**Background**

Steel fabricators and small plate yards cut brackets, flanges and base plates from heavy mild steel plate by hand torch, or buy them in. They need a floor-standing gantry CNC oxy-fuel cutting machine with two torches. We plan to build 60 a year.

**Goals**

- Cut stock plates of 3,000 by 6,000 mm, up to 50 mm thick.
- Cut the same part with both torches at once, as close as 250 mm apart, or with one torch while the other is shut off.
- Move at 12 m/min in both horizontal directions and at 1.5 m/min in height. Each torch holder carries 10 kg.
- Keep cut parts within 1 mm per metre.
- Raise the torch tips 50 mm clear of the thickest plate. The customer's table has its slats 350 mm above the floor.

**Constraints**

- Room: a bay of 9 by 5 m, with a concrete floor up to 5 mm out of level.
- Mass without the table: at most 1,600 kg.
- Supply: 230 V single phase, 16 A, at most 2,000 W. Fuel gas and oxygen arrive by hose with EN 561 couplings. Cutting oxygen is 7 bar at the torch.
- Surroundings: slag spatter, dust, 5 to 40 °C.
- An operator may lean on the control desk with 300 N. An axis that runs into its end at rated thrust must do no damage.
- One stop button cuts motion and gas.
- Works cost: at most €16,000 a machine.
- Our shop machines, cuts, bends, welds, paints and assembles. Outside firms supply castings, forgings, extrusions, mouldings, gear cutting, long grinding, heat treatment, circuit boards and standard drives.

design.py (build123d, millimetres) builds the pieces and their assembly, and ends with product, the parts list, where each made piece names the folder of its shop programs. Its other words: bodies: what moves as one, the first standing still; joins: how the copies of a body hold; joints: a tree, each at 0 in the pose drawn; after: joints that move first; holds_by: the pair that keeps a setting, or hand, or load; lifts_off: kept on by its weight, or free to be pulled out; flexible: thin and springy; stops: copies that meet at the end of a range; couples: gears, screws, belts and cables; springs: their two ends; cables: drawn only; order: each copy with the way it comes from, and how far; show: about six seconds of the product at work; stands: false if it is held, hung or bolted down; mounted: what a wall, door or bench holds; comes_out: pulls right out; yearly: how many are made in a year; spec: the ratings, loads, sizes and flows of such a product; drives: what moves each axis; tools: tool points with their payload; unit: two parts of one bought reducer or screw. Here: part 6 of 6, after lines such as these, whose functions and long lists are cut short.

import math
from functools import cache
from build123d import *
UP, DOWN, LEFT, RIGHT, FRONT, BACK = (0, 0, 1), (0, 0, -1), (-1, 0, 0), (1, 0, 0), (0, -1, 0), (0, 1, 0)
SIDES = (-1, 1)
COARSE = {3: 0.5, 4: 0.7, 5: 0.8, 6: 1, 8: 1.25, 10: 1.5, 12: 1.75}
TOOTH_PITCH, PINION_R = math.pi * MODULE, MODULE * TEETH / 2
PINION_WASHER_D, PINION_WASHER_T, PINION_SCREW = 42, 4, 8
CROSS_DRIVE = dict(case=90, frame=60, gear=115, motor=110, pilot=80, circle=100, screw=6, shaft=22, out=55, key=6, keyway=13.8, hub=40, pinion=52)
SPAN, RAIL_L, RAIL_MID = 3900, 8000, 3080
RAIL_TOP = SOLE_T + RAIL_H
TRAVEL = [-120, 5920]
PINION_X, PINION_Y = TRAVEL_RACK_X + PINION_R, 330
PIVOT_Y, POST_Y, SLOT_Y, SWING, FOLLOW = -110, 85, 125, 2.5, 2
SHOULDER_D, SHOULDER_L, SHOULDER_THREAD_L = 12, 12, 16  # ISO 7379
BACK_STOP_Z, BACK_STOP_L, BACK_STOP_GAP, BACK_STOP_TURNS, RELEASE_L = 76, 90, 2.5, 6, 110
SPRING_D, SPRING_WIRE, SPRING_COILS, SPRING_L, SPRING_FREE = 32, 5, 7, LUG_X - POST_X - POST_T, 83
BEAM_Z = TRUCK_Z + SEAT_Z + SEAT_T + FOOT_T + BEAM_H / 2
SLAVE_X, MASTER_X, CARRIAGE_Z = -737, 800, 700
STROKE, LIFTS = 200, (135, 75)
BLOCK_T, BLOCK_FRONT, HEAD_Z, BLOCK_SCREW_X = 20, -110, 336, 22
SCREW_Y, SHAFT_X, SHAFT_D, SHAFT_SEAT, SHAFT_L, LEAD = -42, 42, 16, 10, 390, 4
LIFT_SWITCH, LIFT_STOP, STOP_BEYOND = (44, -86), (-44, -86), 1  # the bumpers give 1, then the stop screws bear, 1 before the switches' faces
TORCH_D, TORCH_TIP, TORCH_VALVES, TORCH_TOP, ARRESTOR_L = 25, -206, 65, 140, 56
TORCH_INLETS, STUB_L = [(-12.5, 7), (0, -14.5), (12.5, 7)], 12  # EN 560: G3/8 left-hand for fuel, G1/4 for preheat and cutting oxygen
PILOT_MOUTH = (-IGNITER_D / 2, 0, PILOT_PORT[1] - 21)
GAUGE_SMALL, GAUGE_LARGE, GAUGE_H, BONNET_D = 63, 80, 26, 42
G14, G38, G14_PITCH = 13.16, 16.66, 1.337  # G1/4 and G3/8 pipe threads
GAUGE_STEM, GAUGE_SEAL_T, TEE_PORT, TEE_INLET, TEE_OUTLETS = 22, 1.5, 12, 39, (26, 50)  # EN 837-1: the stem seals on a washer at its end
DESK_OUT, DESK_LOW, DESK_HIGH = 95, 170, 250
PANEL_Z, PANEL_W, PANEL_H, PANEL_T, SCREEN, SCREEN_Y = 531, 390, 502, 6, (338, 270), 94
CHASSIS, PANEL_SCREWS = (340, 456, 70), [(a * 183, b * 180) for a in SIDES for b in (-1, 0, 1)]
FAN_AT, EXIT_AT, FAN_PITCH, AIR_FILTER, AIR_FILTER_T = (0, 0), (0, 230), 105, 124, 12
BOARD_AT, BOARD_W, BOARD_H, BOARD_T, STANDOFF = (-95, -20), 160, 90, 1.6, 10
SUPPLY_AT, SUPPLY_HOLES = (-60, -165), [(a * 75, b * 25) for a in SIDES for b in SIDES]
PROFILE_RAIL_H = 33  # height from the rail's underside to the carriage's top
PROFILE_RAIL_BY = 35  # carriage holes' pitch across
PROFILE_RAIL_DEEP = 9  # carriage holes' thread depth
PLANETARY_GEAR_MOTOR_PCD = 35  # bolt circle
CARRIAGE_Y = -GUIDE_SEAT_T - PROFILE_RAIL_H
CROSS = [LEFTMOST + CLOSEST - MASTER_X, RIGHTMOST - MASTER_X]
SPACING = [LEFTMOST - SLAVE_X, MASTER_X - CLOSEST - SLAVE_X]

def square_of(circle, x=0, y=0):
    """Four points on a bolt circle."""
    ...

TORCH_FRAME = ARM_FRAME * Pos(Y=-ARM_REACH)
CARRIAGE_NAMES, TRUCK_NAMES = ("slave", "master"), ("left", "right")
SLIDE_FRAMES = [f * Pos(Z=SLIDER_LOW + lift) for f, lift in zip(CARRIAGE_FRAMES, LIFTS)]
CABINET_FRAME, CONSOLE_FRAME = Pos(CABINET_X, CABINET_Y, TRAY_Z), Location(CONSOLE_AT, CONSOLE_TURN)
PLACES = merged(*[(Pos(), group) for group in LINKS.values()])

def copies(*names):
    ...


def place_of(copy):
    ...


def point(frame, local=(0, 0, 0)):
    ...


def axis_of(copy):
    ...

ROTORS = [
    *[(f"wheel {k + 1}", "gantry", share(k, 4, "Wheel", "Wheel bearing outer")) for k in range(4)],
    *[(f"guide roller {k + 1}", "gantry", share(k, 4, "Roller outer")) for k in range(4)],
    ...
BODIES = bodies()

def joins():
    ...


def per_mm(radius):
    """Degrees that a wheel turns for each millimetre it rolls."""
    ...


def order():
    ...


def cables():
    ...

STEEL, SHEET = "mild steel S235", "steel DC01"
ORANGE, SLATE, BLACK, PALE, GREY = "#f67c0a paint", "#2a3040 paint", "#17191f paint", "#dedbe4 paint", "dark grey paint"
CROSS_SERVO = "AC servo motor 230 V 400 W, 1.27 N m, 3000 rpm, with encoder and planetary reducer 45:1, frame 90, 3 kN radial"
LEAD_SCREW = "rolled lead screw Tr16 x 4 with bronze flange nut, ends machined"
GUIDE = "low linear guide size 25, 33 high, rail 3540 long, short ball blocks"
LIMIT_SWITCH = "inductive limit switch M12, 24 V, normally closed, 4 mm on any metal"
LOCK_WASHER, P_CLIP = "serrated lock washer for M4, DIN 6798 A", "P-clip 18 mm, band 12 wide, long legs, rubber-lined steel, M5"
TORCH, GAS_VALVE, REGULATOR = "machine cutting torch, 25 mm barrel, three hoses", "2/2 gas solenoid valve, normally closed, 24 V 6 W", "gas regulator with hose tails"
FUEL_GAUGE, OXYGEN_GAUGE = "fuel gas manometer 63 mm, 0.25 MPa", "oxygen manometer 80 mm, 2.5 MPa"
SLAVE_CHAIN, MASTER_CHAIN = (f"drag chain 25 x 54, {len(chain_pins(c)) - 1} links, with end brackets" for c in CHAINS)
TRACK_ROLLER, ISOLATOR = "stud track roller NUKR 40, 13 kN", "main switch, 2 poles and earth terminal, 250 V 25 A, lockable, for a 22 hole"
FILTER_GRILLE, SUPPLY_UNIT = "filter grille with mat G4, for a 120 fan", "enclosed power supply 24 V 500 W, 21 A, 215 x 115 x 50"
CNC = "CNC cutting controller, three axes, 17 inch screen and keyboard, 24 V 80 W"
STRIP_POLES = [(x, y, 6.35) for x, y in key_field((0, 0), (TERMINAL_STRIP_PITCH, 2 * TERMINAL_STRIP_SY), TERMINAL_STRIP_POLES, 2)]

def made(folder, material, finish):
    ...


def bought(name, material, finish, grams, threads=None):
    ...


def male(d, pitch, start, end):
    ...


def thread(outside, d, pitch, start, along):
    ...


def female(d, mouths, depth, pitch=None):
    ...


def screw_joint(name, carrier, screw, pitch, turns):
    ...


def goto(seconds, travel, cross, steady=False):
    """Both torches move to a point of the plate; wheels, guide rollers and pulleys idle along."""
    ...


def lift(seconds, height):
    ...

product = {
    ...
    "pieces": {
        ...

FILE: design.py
        "Pulley sleeve": made("pulley_sleeve", "free-cutting steel 11SMnPb30", "zinc steel"),
        "Tension screw": {"bought": "ISO4017 M5x50"},
        "Band": {**bought("steel drive belt 40 x 0.15, 8.7 m", "stainless spring steel 301", "stainless steel", 415), "flexible": True},
        "Arm flange": made("arm_flange", STEEL, ORANGE),
        "Flange screw": {"bought": "ISO4762 M8x16"},
        "Tray arm": made("tray_arm", STEEL, ORANGE),
        "Cabinet arm": made("cabinet_arm", STEEL, ORANGE),
        "Chain tray": made("chain_tray", SHEET, ORANGE),
        "Tray screw": {"bought": "ISO7380 M6x10"},
        "Tray edging": bought("rubber edging for 2 sheet, 0.6 m", "rubber", "black rubber", 12),
        "Slave chain run": bought(SLAVE_CHAIN, "PA6-GF30", "black plastic", 1400),
        "Master chain run": bought(MASTER_CHAIN, "PA6-GF30", "black plastic", 1470),
        "Anchor screw": {"bought": "ISO7380 M5x16"},
        "Anchor nut": {"bought": "ISO4032 M5"},
        "Cabinet shell": made("cabinet_shell", SHEET, ORANGE),
        "Cabinet floor": made("cabinet_floor", STEEL, ORANGE),
        "Niche": made("niche", SHEET, BLACK),
        "Cabinet roof": made("cabinet_roof", SHEET, ORANGE),
        "Niche screw": {"bought": "ISO7380 M4x6"},
        "Cabinet bolt": {"bought": "ISO4762 M8x16"},
        "Gauge plate": made("gauge_plate", SHEET, PALE),
        "Regulator": bought(REGULATOR, "brass", "brass", 780, male(BONNET_D, 1.5, 0, 14)),
        "Regulator knob": bought(REGULATOR, "ABS", "black plastic", 25),
        "Regulator nut": bought("bonnet nut M42 x 1.5", "PA6", "black plastic", 7, female(BONNET_D, [(0, 0)], 8, 1.5)),
        "Fuel gauge": bought(FUEL_GAUGE, "stainless steel 304", "chrome", 130, male(G14, G14_PITCH, 0, -GAUGE_STEM)),
        "Fuel gauge dial": bought(FUEL_GAUGE, "aluminium", "white paint", 6),
        "Fuel gauge pointer": bought(FUEL_GAUGE, "aluminium", "black paint", 0.4),
        "Oxygen gauge": bought(OXYGEN_GAUGE, "stainless steel 304", "chrome", 190, male(G14, G14_PITCH, 0, -GAUGE_STEM)),
        "Oxygen gauge dial": bought(OXYGEN_GAUGE, "aluminium", "white paint", 6),
        "Oxygen gauge pointer": bought(OXYGEN_GAUGE, "aluminium", "black paint", 0.4),
        "Gauge nut": bought("bulkhead lock nut G1/4", "brass", "brass", 9, female(G14, [(0, 0)], 6, G14_PITCH)),
        "Gauge seal": bought("sealing washer for a G1/4 gauge, EN 837-1, for acetylene and oxygen", "PTFE", "white plastic", 0.2),
        "Gauge tee": bought("hose distributor with G1/4 swivel nut and three tails", "brass", "brass", 230, female(G14, [(0, 0)], -TEE_PORT, G14_PITCH)),
        "Cabinet grommet": bought("rubber grommet for a 50 hole in 4 plate", "rubber", "black rubber", 4),
        "Cabinet nut": {"bought": "CLINCH M4"},
        "Cabinet back": made("cabinet_back", SHEET, ORANGE),
        "Cabinet screw": {"bought": "ISO7380 M4x6"},
        "Console side": made("console_side", SHEET, SLATE),
        "Console hood": made("console_hood", SHEET, SLATE),
        "Console floor": made("console_floor", STEEL, SLATE),
        "Console desk": made("console_desk", SHEET, PALE),
        "Desk bar": made("desk_bar", STEEL, SLATE),
        "Console frame": made("console_frame", STEEL, SLATE),
        "Console bolt": {"bought": "ISO4762 M8x16"},
        "Desk washer": bought(LOCK_WASHER, "spring steel", "zinc steel", 0.2),
        "Desk screw": {"bought": "ISO7380 M4x8"},
        "Stop button body": {"bought": "emergency stop button 22 mm, 40 mm head, twist release, 2 NC", "material": "pa6", "finish": "black plastic", "grams": 14, "threads": [{"male": True, "d": 22, "pitch": 1.5, "from": [0.0, 0.0, -13.0], "to": [0.0, 0.0, -0.5]}]},
        "Stop button head": {"bought": "emergency stop button 22 mm, 40 mm head, twist release, 2 NC", "material": "pa6", "finish": "red plastic", "grams": 14},
        "Stop button nut": {"bought": "emergency stop button 22 mm, 40 mm head, twist release, 2 NC", "material": "pa6", "finish": "grey plastic", "grams": 4, "threads": [{"male": False, "d": 22, "pitch": 1.5, "from": [0.0, 0.0, -8.122], "to": [0.0, 0.0, -2.024]}]},
        "Stop button contacts": {"bought": "emergency stop button 22 mm, 40 mm head, twist release, 2 NC", "material": "pa6", "finish": "grey plastic", "grams": 28},
        "Start button barrel": {"bought": "industrial push button 22 mm, momentary, flush, 1 NO", "material": "pa66", "finish": "black plastic", "grams": 12, "threads": [{"male": True, "d": 22, "pitch": 1.5, "from": [0.0, 0.0, -1.0], "to": [0.0, 0.0, -14.0]}]},
        "Start button cap": {"bought": "industrial push button 22 mm, momentary, flush, 1 NO", "material": "pc", "finish": "green plastic", "grams": 2.5},
        "Start button nut": {"bought": "industrial push button 22 mm, momentary, flush, 1 NO", "material": "pa66", "finish": "grey plastic", "grams": 3, "threads": [{"male": False, "d": 22, "pitch": 1.5, "from": [0.0, 0.0, -2.0], "to": [0.0, 0.0, -7.0]}]},
        "Start button contacts": {"bought": "industrial push button 22 mm, momentary, flush, 1 NO", "material": "pa66", "finish": "grey plastic", "grams": 19},
        "Power switch head": {"bought": "selector switch 22 mm, 2 positions, maintained, 1 NO", "material": "pa6", "finish": "black plastic", "grams": 12, "threads": [{"male": True, "d": 22, "pitch": 1.5, "from": [0.0, 0.0, -2.0], "to": [0.0, 0.0, -16.0]}]},
        "Power switch handle": {"bought": "selector switch 22 mm, 2 positions, maintained, 1 NO", "material": "pa6", "finish": "black plastic", "grams": 7},
        "Power switch nut": {"bought": "selector switch 22 mm, 2 positions, maintained, 1 NO", "material": "pa6", "finish": "grey plastic", "grams": 2.5, "threads": [{"male": False, "d": 22, "pitch": 1.5, "from": [0.0, 0.0, -2.0], "to": [0.0, 0.0, -6.87]}]},
        "Power switch contacts": {"bought": "selector switch 22 mm, 2 positions, maintained, 1 NO", "material": "pa6", "finish": "grey plastic", "grams": 20},
        "Toggle": bought("toggle switch M12, 24 V 5 A", "brass", "chrome", 26, male(12, 0.75, 0, 10)),
        "Lamp": bought("LED indicator M12, 24 V 0.3 W", "brass", "#3c4048 plastic", 12, male(12, 0.75, -14, 0)),
        "Panel nut": bought("thin switch nut M12 x 0.75", "brass", "chrome", 1.2, female(12, [(0, 0)], 2.5, 0.75)),
        "Controller": bought(CNC, "aluminium", "#1b1e24 paint", 6500, female(4, PANEL_SCREWS, PANEL_T - 1)),
        "Screen": bought(CNC, "glass", "#2b7fc0 plastic", 700),
        "Letter keys": bought(CNC, "PET", "#d8d8e2 plastic", 20),
        "Function keys": bought(CNC, "PET", "#4a4d50 plastic", 13),
        "Halt key": bought(CNC, "PET", "#b02030 plastic", 1),
        "Controller screw": {"bought": "ISO4762 M4x6"},
        "Gear bar": made("gear_bar", STEEL, SLATE),
        "Gear plate": made("gear_plate", "galvanised steel DX51D", "zinc steel"),
        "Gear screw": {"bought": "ISO4762 M6x10"},
        "Servo drive": bought("AC servo drive 230 V, 5 A, 15 A peak, step and direction", "aluminium", "#30343a paint", 1300),
        "Height controller": bought("capacitive torch height controller 24 V, PWM motor output limited to 5.6 A, two end-switch inputs", "aluminium", "#30343a paint", 350),
        "Mains filter": bought("mains filter 250 V 16 A", "zinc steel", "zinc steel", 320),
        "Filter terminals": bought("mains filter 250 V 16 A", "PA6 V0", "grey plastic", 12),
        "Breaker": bought("circuit breaker, 2 poles, 230 V C16", "PA6 V0", "white plastic", 240),
        "Control breaker": bought("circuit breaker block, 24 V DC, C6 and C16", "PA6 V0", "white plastic", 240),
        "Contactor": bought("contactor 18 A, 3 poles and 1 NO, coil 24 V DC", "PA6 V0", "grey plastic", 480),
        "Unit screw": {"bought": "ISO4762 M4x8"},
        "Power supply": bought(SUPPLY_UNIT, "aluminium", "aluminium", 1100, female(4, SUPPLY_HOLES, 4)),
        "Power supply flap": bought(SUPPLY_UNIT, "pc", "clear", 2.6),
        "Supply washer": bought(LOCK_WASHER, "spring steel", "zinc steel", 0.2),
        "Supply screw": {"bought": "ISO7380 M4x8"},
        "Standoff": bought("brass spacer pillar M3 x 10, male and female", "brass", "brass", 2, male(3, 0.5, 0, -6) + female(3, [(0, 0, STANDOFF)], -7)),
        "Relay board": made("relay_board", "FR4", "green plastic"),
        "Board screw": {"bought": "ISO4762 M3x6"},
        "Terminal strip": {"bought": "terminal strip, 12 poles, 6 mm2, 450 V, 41 A", "material": "pa6", "finish": "white plastic", "grams": 26.0},
        "Terminal tubes": {"bought": "terminal strip, 12 poles, 6 mm2, 450 V, 41 A", "material": "brass", "finish": "brass", "grams": 29.4, "threads": female(3.5, STRIP_POLES, 0.6, 0.6)},
        "Terminal screws": {"bought": "terminal strip, 12 poles, 6 mm2, 450 V, 41 A", "material": "zinc steel", "finish": "zinc steel", "grams": 12.0, "threads": [{**t, "male": True} for t in female(3.5, STRIP_POLES, 7.2, 0.6)]},
        "Strip screw": {"bought": "ISO4762 M3x12"},
        "Console grommet": bought("rubber grommet for a 50 hole in 4 plate", "rubber", "black rubber", 4),
        "Main switch": bought(ISOLATOR, "PA6 V0", "grey plastic", 150),
        "Main switch plate": bought(ISOLATOR, "PA6", "yellow plastic", 20),
        "Main switch handle": bought(ISOLATOR, "PA6", "red plastic", 20),
        "Console back": made("console_back", SHEET, SLATE),
        "Back washer": bought(LOCK_WASHER, "spring steel", "zinc steel", 0.2),
        "Back screw": {"bought": "ISO7380 M4x6"},
        "Fan": bought("axial fan 120 x 25, 24 V 4 W, with M4 inserts", "PBT-GF30", "black plastic", 150, female(4, square_of(FAN_PITCH * math.sqrt(2)), 10)),
        "Air filter": bought(FILTER_GRILLE, "ABS", "black plastic", 45),
        "Filter mat": bought(FILTER_GRILLE, "felt", "white plastic", 3),
        "Filter nut": {"bought": "ISO4032 M4"},
        "Fan screw": {"bought": "ISO7380 M4x20"},
        "Carriage plate": made("carriage_plate", "aluminium 6061-T6", "aluminium"),
        "Lifter foot": made("lifter_foot", "aluminium 6061-T6", "aluminium"),
        "Lifter hood": made("lifter_hood", SHEET, BLACK),
        "Guide block": bought(GUIDE, "bearing steel", "ground steel", 250, female(6, [(0, b * PROFILE_RAIL_BY / 2, PROFILE_RAIL_H) for b in SIDES], -PROFILE_RAIL_DEEP)),
        "Block screw": {"bought": "ISO4762 M6x20"},
        "Band jaw": made("band_jaw", STEEL, "blackened steel"),
        "Band pad": made("band_pad", "brass C260", "brass"),
        "Jaw screw": {"bought": "ISO4762 M5x25", "finish": "blackened steel"},
        "Clamp knob": {"bought": "star knob 32, M8x25 stud, DIN 6336", "material": "pa6, glass-filled", "finish": "black plastic", "grams": 9},
        "Clamp stud": {"bought": "star knob 32, M8x25 stud, DIN 6336", "material": "zinc steel", "finish": "zinc steel", "grams": 15.3, "threads": [{"male": True, "d": 8, "pitch": 1.25, "from": [0.0, 0.0, 0.0], "to": [0.0, 0.0, -25.0]}]},
        "Lifter head": made("lifter_head", "aluminium 6061-T6", "aluminium") | {"threads": female(12, [LIFT_SWITCH], BLOCK_T, 1)},
        "Lifter screw": {"bought": "ISO4762 M6x25"},
        "Ram bush": made("ram_bush", "phosphor bronze", "bronze"),
        "Guide shaft": made("guide_shaft", "hardened shaft steel", "ground steel"),
        "Shaft foot screw": {"bought": "ISO4762 M6x20"},
        "Shaft top screw": {"bought": "ISO4762 M6x16"},
        "Lift bumper": bought("rubber stop sleeve 15.5 x 26 x 24", "rubber", "black rubber", 9),
        "Lift stop": {"bought": "ISO4017 M8x40"},
        "Lift stop nut": {"bought": "ISO4032 M8"},
        "Lift switch": bought(LIMIT_SWITCH, "brass", "nickel", 28, male(12, 1, 1, 46)),
        "Lift switch nut": {"bought": "ISO4035 M12x1"},
        "Foot bearing inner": {"bought": "BEARING 608"},
        "Foot bearing outer": {"bought": "BEARING 608"},
        "Head bearing inner": {"bought": "BEARING 6000"},
        "Head bearing outer": {"bought": "BEARING 6000"},
        "Bearing retainer": made("bearing_retainer", STEEL, "zinc steel"),
        "Retainer screw": {"bought": "ISO4762 M4x12"},
        "Lead screw": bought(LEAD_SCREW, "steel C45", "steel", 430, male(10, 1, HEAD_Z + BLOCK_T, HEAD_Z + BLOCK_T + 8)),
        "Bearing nut": bought("self-locking bearing lock nut M10 x 1", "steel", "blackened steel", 6, female(10, [(0, 0)], 5, 1)),
        "Coupling": made("coupling", "free-cutting steel 11SMnPb30", "zinc steel"),
        "Coupling screw": {"bought": "ISO4026 M5x8"},
        "Motor plate": made("motor_plate", "aluminium 6061-T6", "aluminium"),
        "Lift gearbox": {"bought": "planetary gear motor 42 mm, 24 V, 420 rpm, 0.8 N m", "material": "steel and zinc", "finish": "steel", "grams": 290.5, "threads": female(4, square_of(PLANETARY_GEAR_MOTOR_PCD), -8)},
        "Lift motor": {"bought": "planetary gear motor 42 mm, 24 V, 420 rpm, 0.8 N m", "material": "zinc steel", "finish": "grey zinc steel", "grams": 340},
        "Lift motor shaft": {"bought": "planetary gear motor 42 mm, 24 V, 420 rpm, 0.8 N m", "material": "steel C45", "finish": "steel", "grams": 11.8},
        "Lift motor screw": {"bought": "ISO4762 M4x12"},
        "Hood screw": {"bought": "ISO7380 M4x8", "finish": "blackened steel"},
        "Shelf": made("shelf", STEEL, SLATE),
        "Hood grommet": bought("rubber grommet for a 50 hole in 1.5 sheet", "rubber", "black rubber", 3),
        "Hose grommet": bought("rubber grommet for a 25 hole in 4 plate", "rubber", "black rubber", 3),
        "Lead grommet": bought("rubber grommet for a 25 hole in 4 plate", "rubber", "black rubber", 3),
        "Valve plate": made("valve_plate", "aluminium 6061-T6", "aluminium"),
        "Shelf screw": {"bought": "ISO4762 M5x25"},
        "Gas valve": bought(GAS_VALVE, "brass", "nickel", 230),
        "Valve coil": bought(GAS_VALVE, "PA6", "#5c6058 plastic", 110),
        "Valve screw": {"bought": "ISO4762 M4x35"},
        "Junction box": bought("potted sensor and actuator distributor box, 10 keyed sockets", "PA6", "#3a3438 plastic", 160),
        "Box screw": {"bought": "ISO4762 M4x25"},
        "Chain bracket": made("chain_bracket", STEEL, SLATE),
        "Bracket screw": {"bought": "ISO7380 M4x10"},
        "Slave chain": bought(SLAVE_CHAIN, "PA6-GF30", "black plastic", 950),
        "Slave chain pivots": bought(SLAVE_CHAIN, "PA6", "#ece49a plastic", 20),
        "Chain screw": {"bought": "ISO7380 M5x10"},
        "Switch arm": made("switch_arm", STEEL, "blackened steel"),
        "Switch arm screw": {"bought": "ISO4762 M6x25"},
        "Cross switch": bought(LIMIT_SWITCH, "brass", "nickel", 28, male(12, 1, 1, 46)),
        "Cross switch nut": {"bought": "ISO4035 M12x1"},
        "Master chain": bought(MASTER_CHAIN, "PA6-GF30", "black plastic", 940),
        "Master chain pivots": bought(MASTER_CHAIN, "PA6", "#ece49a plastic", 20),
        "Drive arm": made("drive_arm", STEEL, "blackened steel"),
        "Drive arm screw": {"bought": "ISO4762 M6x25"},
        "Cross reducer": bought(CROSS_SERVO, "steel", "aluminium", 3600),
        "Cross motor": bought(CROSS_SERVO, "aluminium", "black paint", 1300),
        "Cross shaft": bought(CROSS_SERVO, "alloy steel 42CrMo4", "steel", 310, female(PINION_SCREW, [(0, 0, -CROSS_DRIVE["out"])], 19)),
        "Cross reducer screw": {"bought": "ISO4762 M6x20"},
        "Cross pinion": made("cross_pinion", "alloy steel 42CrMo4", "steel"),
        "Cross pinion screw": {"bought": "ISO4762 M8x20"},
        "Pinion guard": made("pinion_guard", SHEET, BLACK),
        "Guard screw": {"bought": "ISO7380 M4x8"},
        "Slider": made("slider", "aluminium 6061-T6", "aluminium"),
        "Ball bush": {"bought": "linear ball bush 16 x 26 x 68, long, ISO series, 920 N", "material": "bearing steel", "finish": "ground steel", "grams": 115},
        "Bush circlip": {**bought("shaft circlip DIN 471 26 x 1.2", "spring steel", "blackened steel", 2), "flexible": True},
        "Lead nut": bought(LEAD_SCREW, "phosphor bronze", "bronze", 140),
        "Lead nut screw": {"bought": "ISO4762 M4x16"},
        "Ram": made("ram", "steel C45", "blackened steel"),
        "Ram screw": {"bought": "ISO4762 M8x40"},
        "Torch arm": made("torch_arm", "aluminium 6061-T6", "aluminium"),
        "Arm screw": {"bought": "ISO4762 M6x40"},
        "Torch barrel": bought(TORCH, "brass", "nickel", 480),
        "Torch nozzle": bought(TORCH, "copper", "nickel", 80),
        "Torch head": bought(TORCH, "brass", "brass", 620, [thread(True, d, pitch, (x, y, TORCH_TOP), (0, 0, STUB_L)) for (x, y), (d, pitch) in zip(TORCH_INLETS, ((G38, G14_PITCH), (G14, G14_PITCH), (G14, G14_PITCH)))]),
        "Fuel arrestor": bought("flashback arrestor for fuel gas, G3/8 left-hand, EN 560, with hose tail", "brass", "brass", 75, female(G38, [(0, 0, 2)], STUB_L - 2, G14_PITCH)),

        "Arrestor": bought("flashback arrestor for oxygen, G1/4, EN 560, with hose tail", "brass", "brass", 75, female(G14, [(0, 0, 2)], STUB_L - 2, G14_PITCH)),
        "Igniter bar": made("igniter_bar", "aluminium 6061-T6", "aluminium"),
        "Bar screw": {"bought": "ISO4762 M5x30"},
        "Igniter": bought("pilot burner with valve and spark igniter, 24 V 8 W", "brass", "brass", 150, [thread(False, 5, 0.8, PILOT_MOUTH, (6, 0, 0))]),
        "Igniter elbow": bought("swivel hose elbow M5 for a 4 mm hose, with seal", "brass", "brass", 11, [thread(True, 5, 0.8, PILOT_MOUTH, (4.5, 0, 0))]),
        "Height probe": bought("capacitive height sensor, ring 70 mm, amplifier in its shank", "stainless steel 304", "stainless steel", 110),
        "Bar set screw": {"bought": "ISO4026 M5x10"},
    },
    "bodies": BODIES,
    # Set screws, and the screws of pinions, pivots and band take-ups, go in with medium threadlocker
    "joins": joins(),
    "joints": [
        {"name": "travel", "type": "slide", "on": "track", "moves": "gantry", "at": [SPAN / 2, PINION_Y, RAIL_TOP], "axis": BACK, "range": TRAVEL, "lifts_off": True},
        # the master has its whole range once the slave is closed up to it; on the left it is the slave that meets switch and buffer
        {"name": "cross", "type": "slide", "on": "gantry", "moves": "master", "at": [MASTER_X, CARRIAGE_Y, BEAM_Z], "axis": RIGHT, "range": CROSS, "after": {"spacing": SPACING[1]}},
        # the slave is set by hand and clamped to the band, which the master pulls
        {"name": "spacing", "type": "slide", "on": "master", "moves": "slave", "at": [SLAVE_X, CARRIAGE_Y, BEAM_Z], "axis": RIGHT, "range": SPACING, "after": {"slave clamp": 360}, "holds_by": ["Band pad-1", "Band-1"]},
        *[screw_joint(f"{n} clamp", n, f"Clamp stud-{k + 1}", COARSE[8], 12) | {"comes_out": True} for k, n in enumerate(CARRIAGE_NAMES)],
        *[{"name": f"lift {k + 1}", "type": "slide", "on": n, "moves": f"torch {k + 1}", "at": point(SLIDE_FRAMES[k], (0, SCREW_Y, 0)), "axis": UP, "range": [-LIFTS[k], STROKE - LIFTS[k]]} for k, n in enumerate(CARRIAGE_NAMES)],
        # The spring (830 N) presses a pinion into its rack with 1,470 N, which holds 4,000 N of thrust; beyond that it lifts 1.4 mm, to the locked back stop, and stays in mesh.
        # With the back stop undone, the release screw draws it clear; that screw rides with the drive here
        *[screw_joint(f"{n} back stop", "gantry", f"Back stop screw-{k + 1}", COARSE[10], BACK_STOP_TURNS) for k, n in enumerate(TRUCK_NAMES)],
        *[{"name": f"{n} release", "type": "hinge", "on": "gantry", "moves": f"{n} drive", "at": point(PLACES["Shoulder screw"][2 * k], (0, 0, -SHOULDER_L / 2)), "axis": DOWN, "range": [0, SWING],
           "after": {f"{n} back stop": 360 * BACK_STOP_TURNS}} for k, n in enumerate(TRUCK_NAMES)],
        *[{"name": name, "type": "hinge", "on": carrier, "moves": name, "at": point(place_of(own[0])), "axis": axis_of(own[0])} for name, carrier, own in ROTORS],
    ],
    "stops": [
        {"joint": "travel", "at": TRAVEL[0], "between": ["Nose plate-2", "Rail buffer-3"]},
        {"joint": "travel", "at": TRAVEL[1], "between": ["Tail skin-2", "Rail buffer-4"]},
        {"joint": "cross", "at": CROSS[1], "between": ["Carriage plate-2", "Beam buffer-2"]},
        {"joint": "spacing", "at": SPACING[0], "between": ["Carriage plate-1", "Beam buffer-1"]},
        {"joint": "spacing", "at": SPACING[1], "between": ["Carriage plate-1", "Carriage plate-2"]},
        *[{"joint": f"lift {k + 1}", "at": end * STROKE - LIFTS[k], "between": [f"Ball bush-{2 * k + 1}", f"Lift bumper-{4 * k + 2 * end + 1}"]} for k in (0, 1) for end in (0, 1)],
        *[{"joint": f"{n} release", "at": 0, "between": [f"Travel pinion-{k + 1}", f"Travel rack-{k + 1}"]} for k, n in enumerate(TRUCK_NAMES)],
        *[{"joint": f"{n} release", "at": SWING, "between": [f"Swing plate-{k + 1}", f"Shoulder screw-{2 * k + 2}"]} for k, n in enumerate(TRUCK_NAMES)],
    ],
    "couples": [
        *[{"follows": f"{n} pinion", "drive": "travel", "ratio": SIDES[k] * per_mm(PINION_R), "between": [f"Travel pinion-{k + 1}", f"Travel rack-{k + 1}"]} for k, n in enumerate(TRUCK_NAMES)],
        {"follows": "cross pinion", "drive": "cross", "ratio": -per_mm(PINION_R), "between": ["Cross pinion-1", "Cross rack-1"]},
        {"follows": "left pulley", "drive": "right pulley", "between": ["Band pulley-1", "Band pulley-2"], "belt": "Band-1"},
        *[{"follows": f"lead screw {n}", "drive": f"lift {n}", "ratio": -360 / LEAD, "between": [f"Lead screw-{n}", f"Lead nut-{n}"], "unit": True} for n in (1, 2)],
    ],
    "springs": [{"copy": f"Mesh spring-{k + 1}", "from": [f"{n} drive", point(PLACES["Mesh spring"][k])], "to": ["gantry", point(PLACES["Mesh spring"][k], (0, 0, SPRING_L))]} for k, n in enumerate(TRUCK_NAMES)],
    # Thrust: motor torque x 45 x 0.9 over the pinion's 30 mm radius; a lifter gives 0.8 N m to a 4 mm lead at 0.35.
    # The servo drives are set to limit their motors to rated torque, which spares the reducers' shafts
    "drives": [
        *[{"joint": "travel", "by": [f"Travel reducer-{n}", f"Travel shaft-{n}"], "rated": 3200, "peak": 3200, "speed": 200, "brake": False} for n in (1, 2)],
        {"joint": "cross", "by": ["Cross reducer-1", "Cross shaft-1"], "rated": 1700, "peak": 1700, "speed": 200, "brake": False},
        *[{"joint": f"lift {n}", "by": [f"Lift gearbox-{n}", f"Lift motor shaft-{n}"], "rated": 430, "peak": 860, "speed": 25, "brake": False} for n in (1, 2)],
    ],
    "tools": [{"on": f"Torch nozzle-{k + 1}", "at": point(f * TORCH_FRAME, (0, 0, TORCH_TIP)), "payload_kg": 10} for k, f in enumerate(SLIDE_FRAMES)],
    # 230 V, 16 A: inlet on the floor stand, supply chain, main switch, breaker, filter, contactor, three servo drives; the filter also feeds the 24 V supply.
    # Earth: a lug of its own on the stand, and on the gear plate for the mains lead, the supply, each drive, the console's case and the gantry; a strap across
    #   each swinging drive; a core in each motor's power cable; serrated washers under the screws of the desk and the console's back.
    # 24 V, 21 A: supply and two breakers. C6 feeds the fan and, through the power switch, the controller (3.3 A) and the stop chain.
    #   C16 feeds the height controllers (2 x 5.6 A peak) and the relay board (3.2 A) through the contactor's third pole, in 2.5 mm2.
    # Left and right travel motors (4.5 A, 13 A peak) and encoders: drives 1 and 2; a power and an encoder cable each, through beam and pedestal. Each drive has
    #   its own pulse command and homes on its own truck's front switch, which squares the beam after every stop; an alarm of one halts both.
    # Cross motor (2.8 A, 8 A peak) and encoder: drive 3; two cables through beam, tray and the master's chain.
    # Lift motors (2.8 A, 5.6 A peak), lift limit switches and sensing rings: a height controller and a lift cable for each carriage.
    # Gas valves (0.25 A) and igniters: four relays and a 2 A fuse for each torch on the relay board; one multicore to each carriage's junction box.
    # Cross limit switches: controller inputs, in the same multicores. Travel limit switches, two on each truck: controller inputs, a cable each.
    # Stop button: in series with the power switch, the start button, its holding contact and the contactor's coil, so it cuts drives, lifters and gas
    #   until start is pressed again; its second contact goes to the controller's emergency input.
    # Toggles and lamps: controller inputs and outputs. No axis has a brake; the lead screws lock themselves.
    # Gases: couplings on the floor stand, supply chain, right truck, regulator and gauge in the cabinet, cross chain, valve, arrestor, torch.
    # Hoses are crimped on their tails, and hoses and cables tied to the combs of the chains' end brackets; ferrules and ties are not drawn
    "cables": cables(),
    "order": order(),
    "show": [lift(0.5, STROKE - 10), goto(1.5, 1200, 400), lift(0.8, 20), goto(1.2, 1200, -500, True), goto(1.2, 2100, -500, True),
             goto(0.9, 2100, 150, True), goto(0.5, 1850, 400, True), goto(0.9, 1200, 400, True), lift(0.6, STROKE - 10), goto(1.4, 0, 0)],
    "mounted": copies("Sole plate", "Supply trough", "Inlet stand"),  # the floor anchors are the buyer's
    "stands": False,
    "spec": {"grams": 1400000, "volts": 230, "watts": 2000, "flows": [
        {"of": "oxygen", "bar": 7, "in": point(f * TORCH_FRAME, (*TORCH_INLETS[2], TORCH_TOP + ARRESTOR_L - 2)), "out": point(f * TORCH_FRAME, (0, 0, TORCH_TIP + 2)), "bore": 1.5} for f in SLIDE_FRAMES],
        # Rated thrust into the end stops, and an operator who leans on the console
        "loads": [{"on": "Rail stop-3", "newtons": 3200, "way": FRONT, "at": point(place_of("Rail buffer-3"))}, {"on": "Beam stop-1", "newtons": 1700, "way": RIGHT, "at": point(place_of("Beam buffer-2"))},
                  {"on": "Console desk-1", "newtons": 300, "way": DOWN, "at": point(CONSOLE_FRAME, (0, -DESK_OUT, DESK_LOW))}]},
}
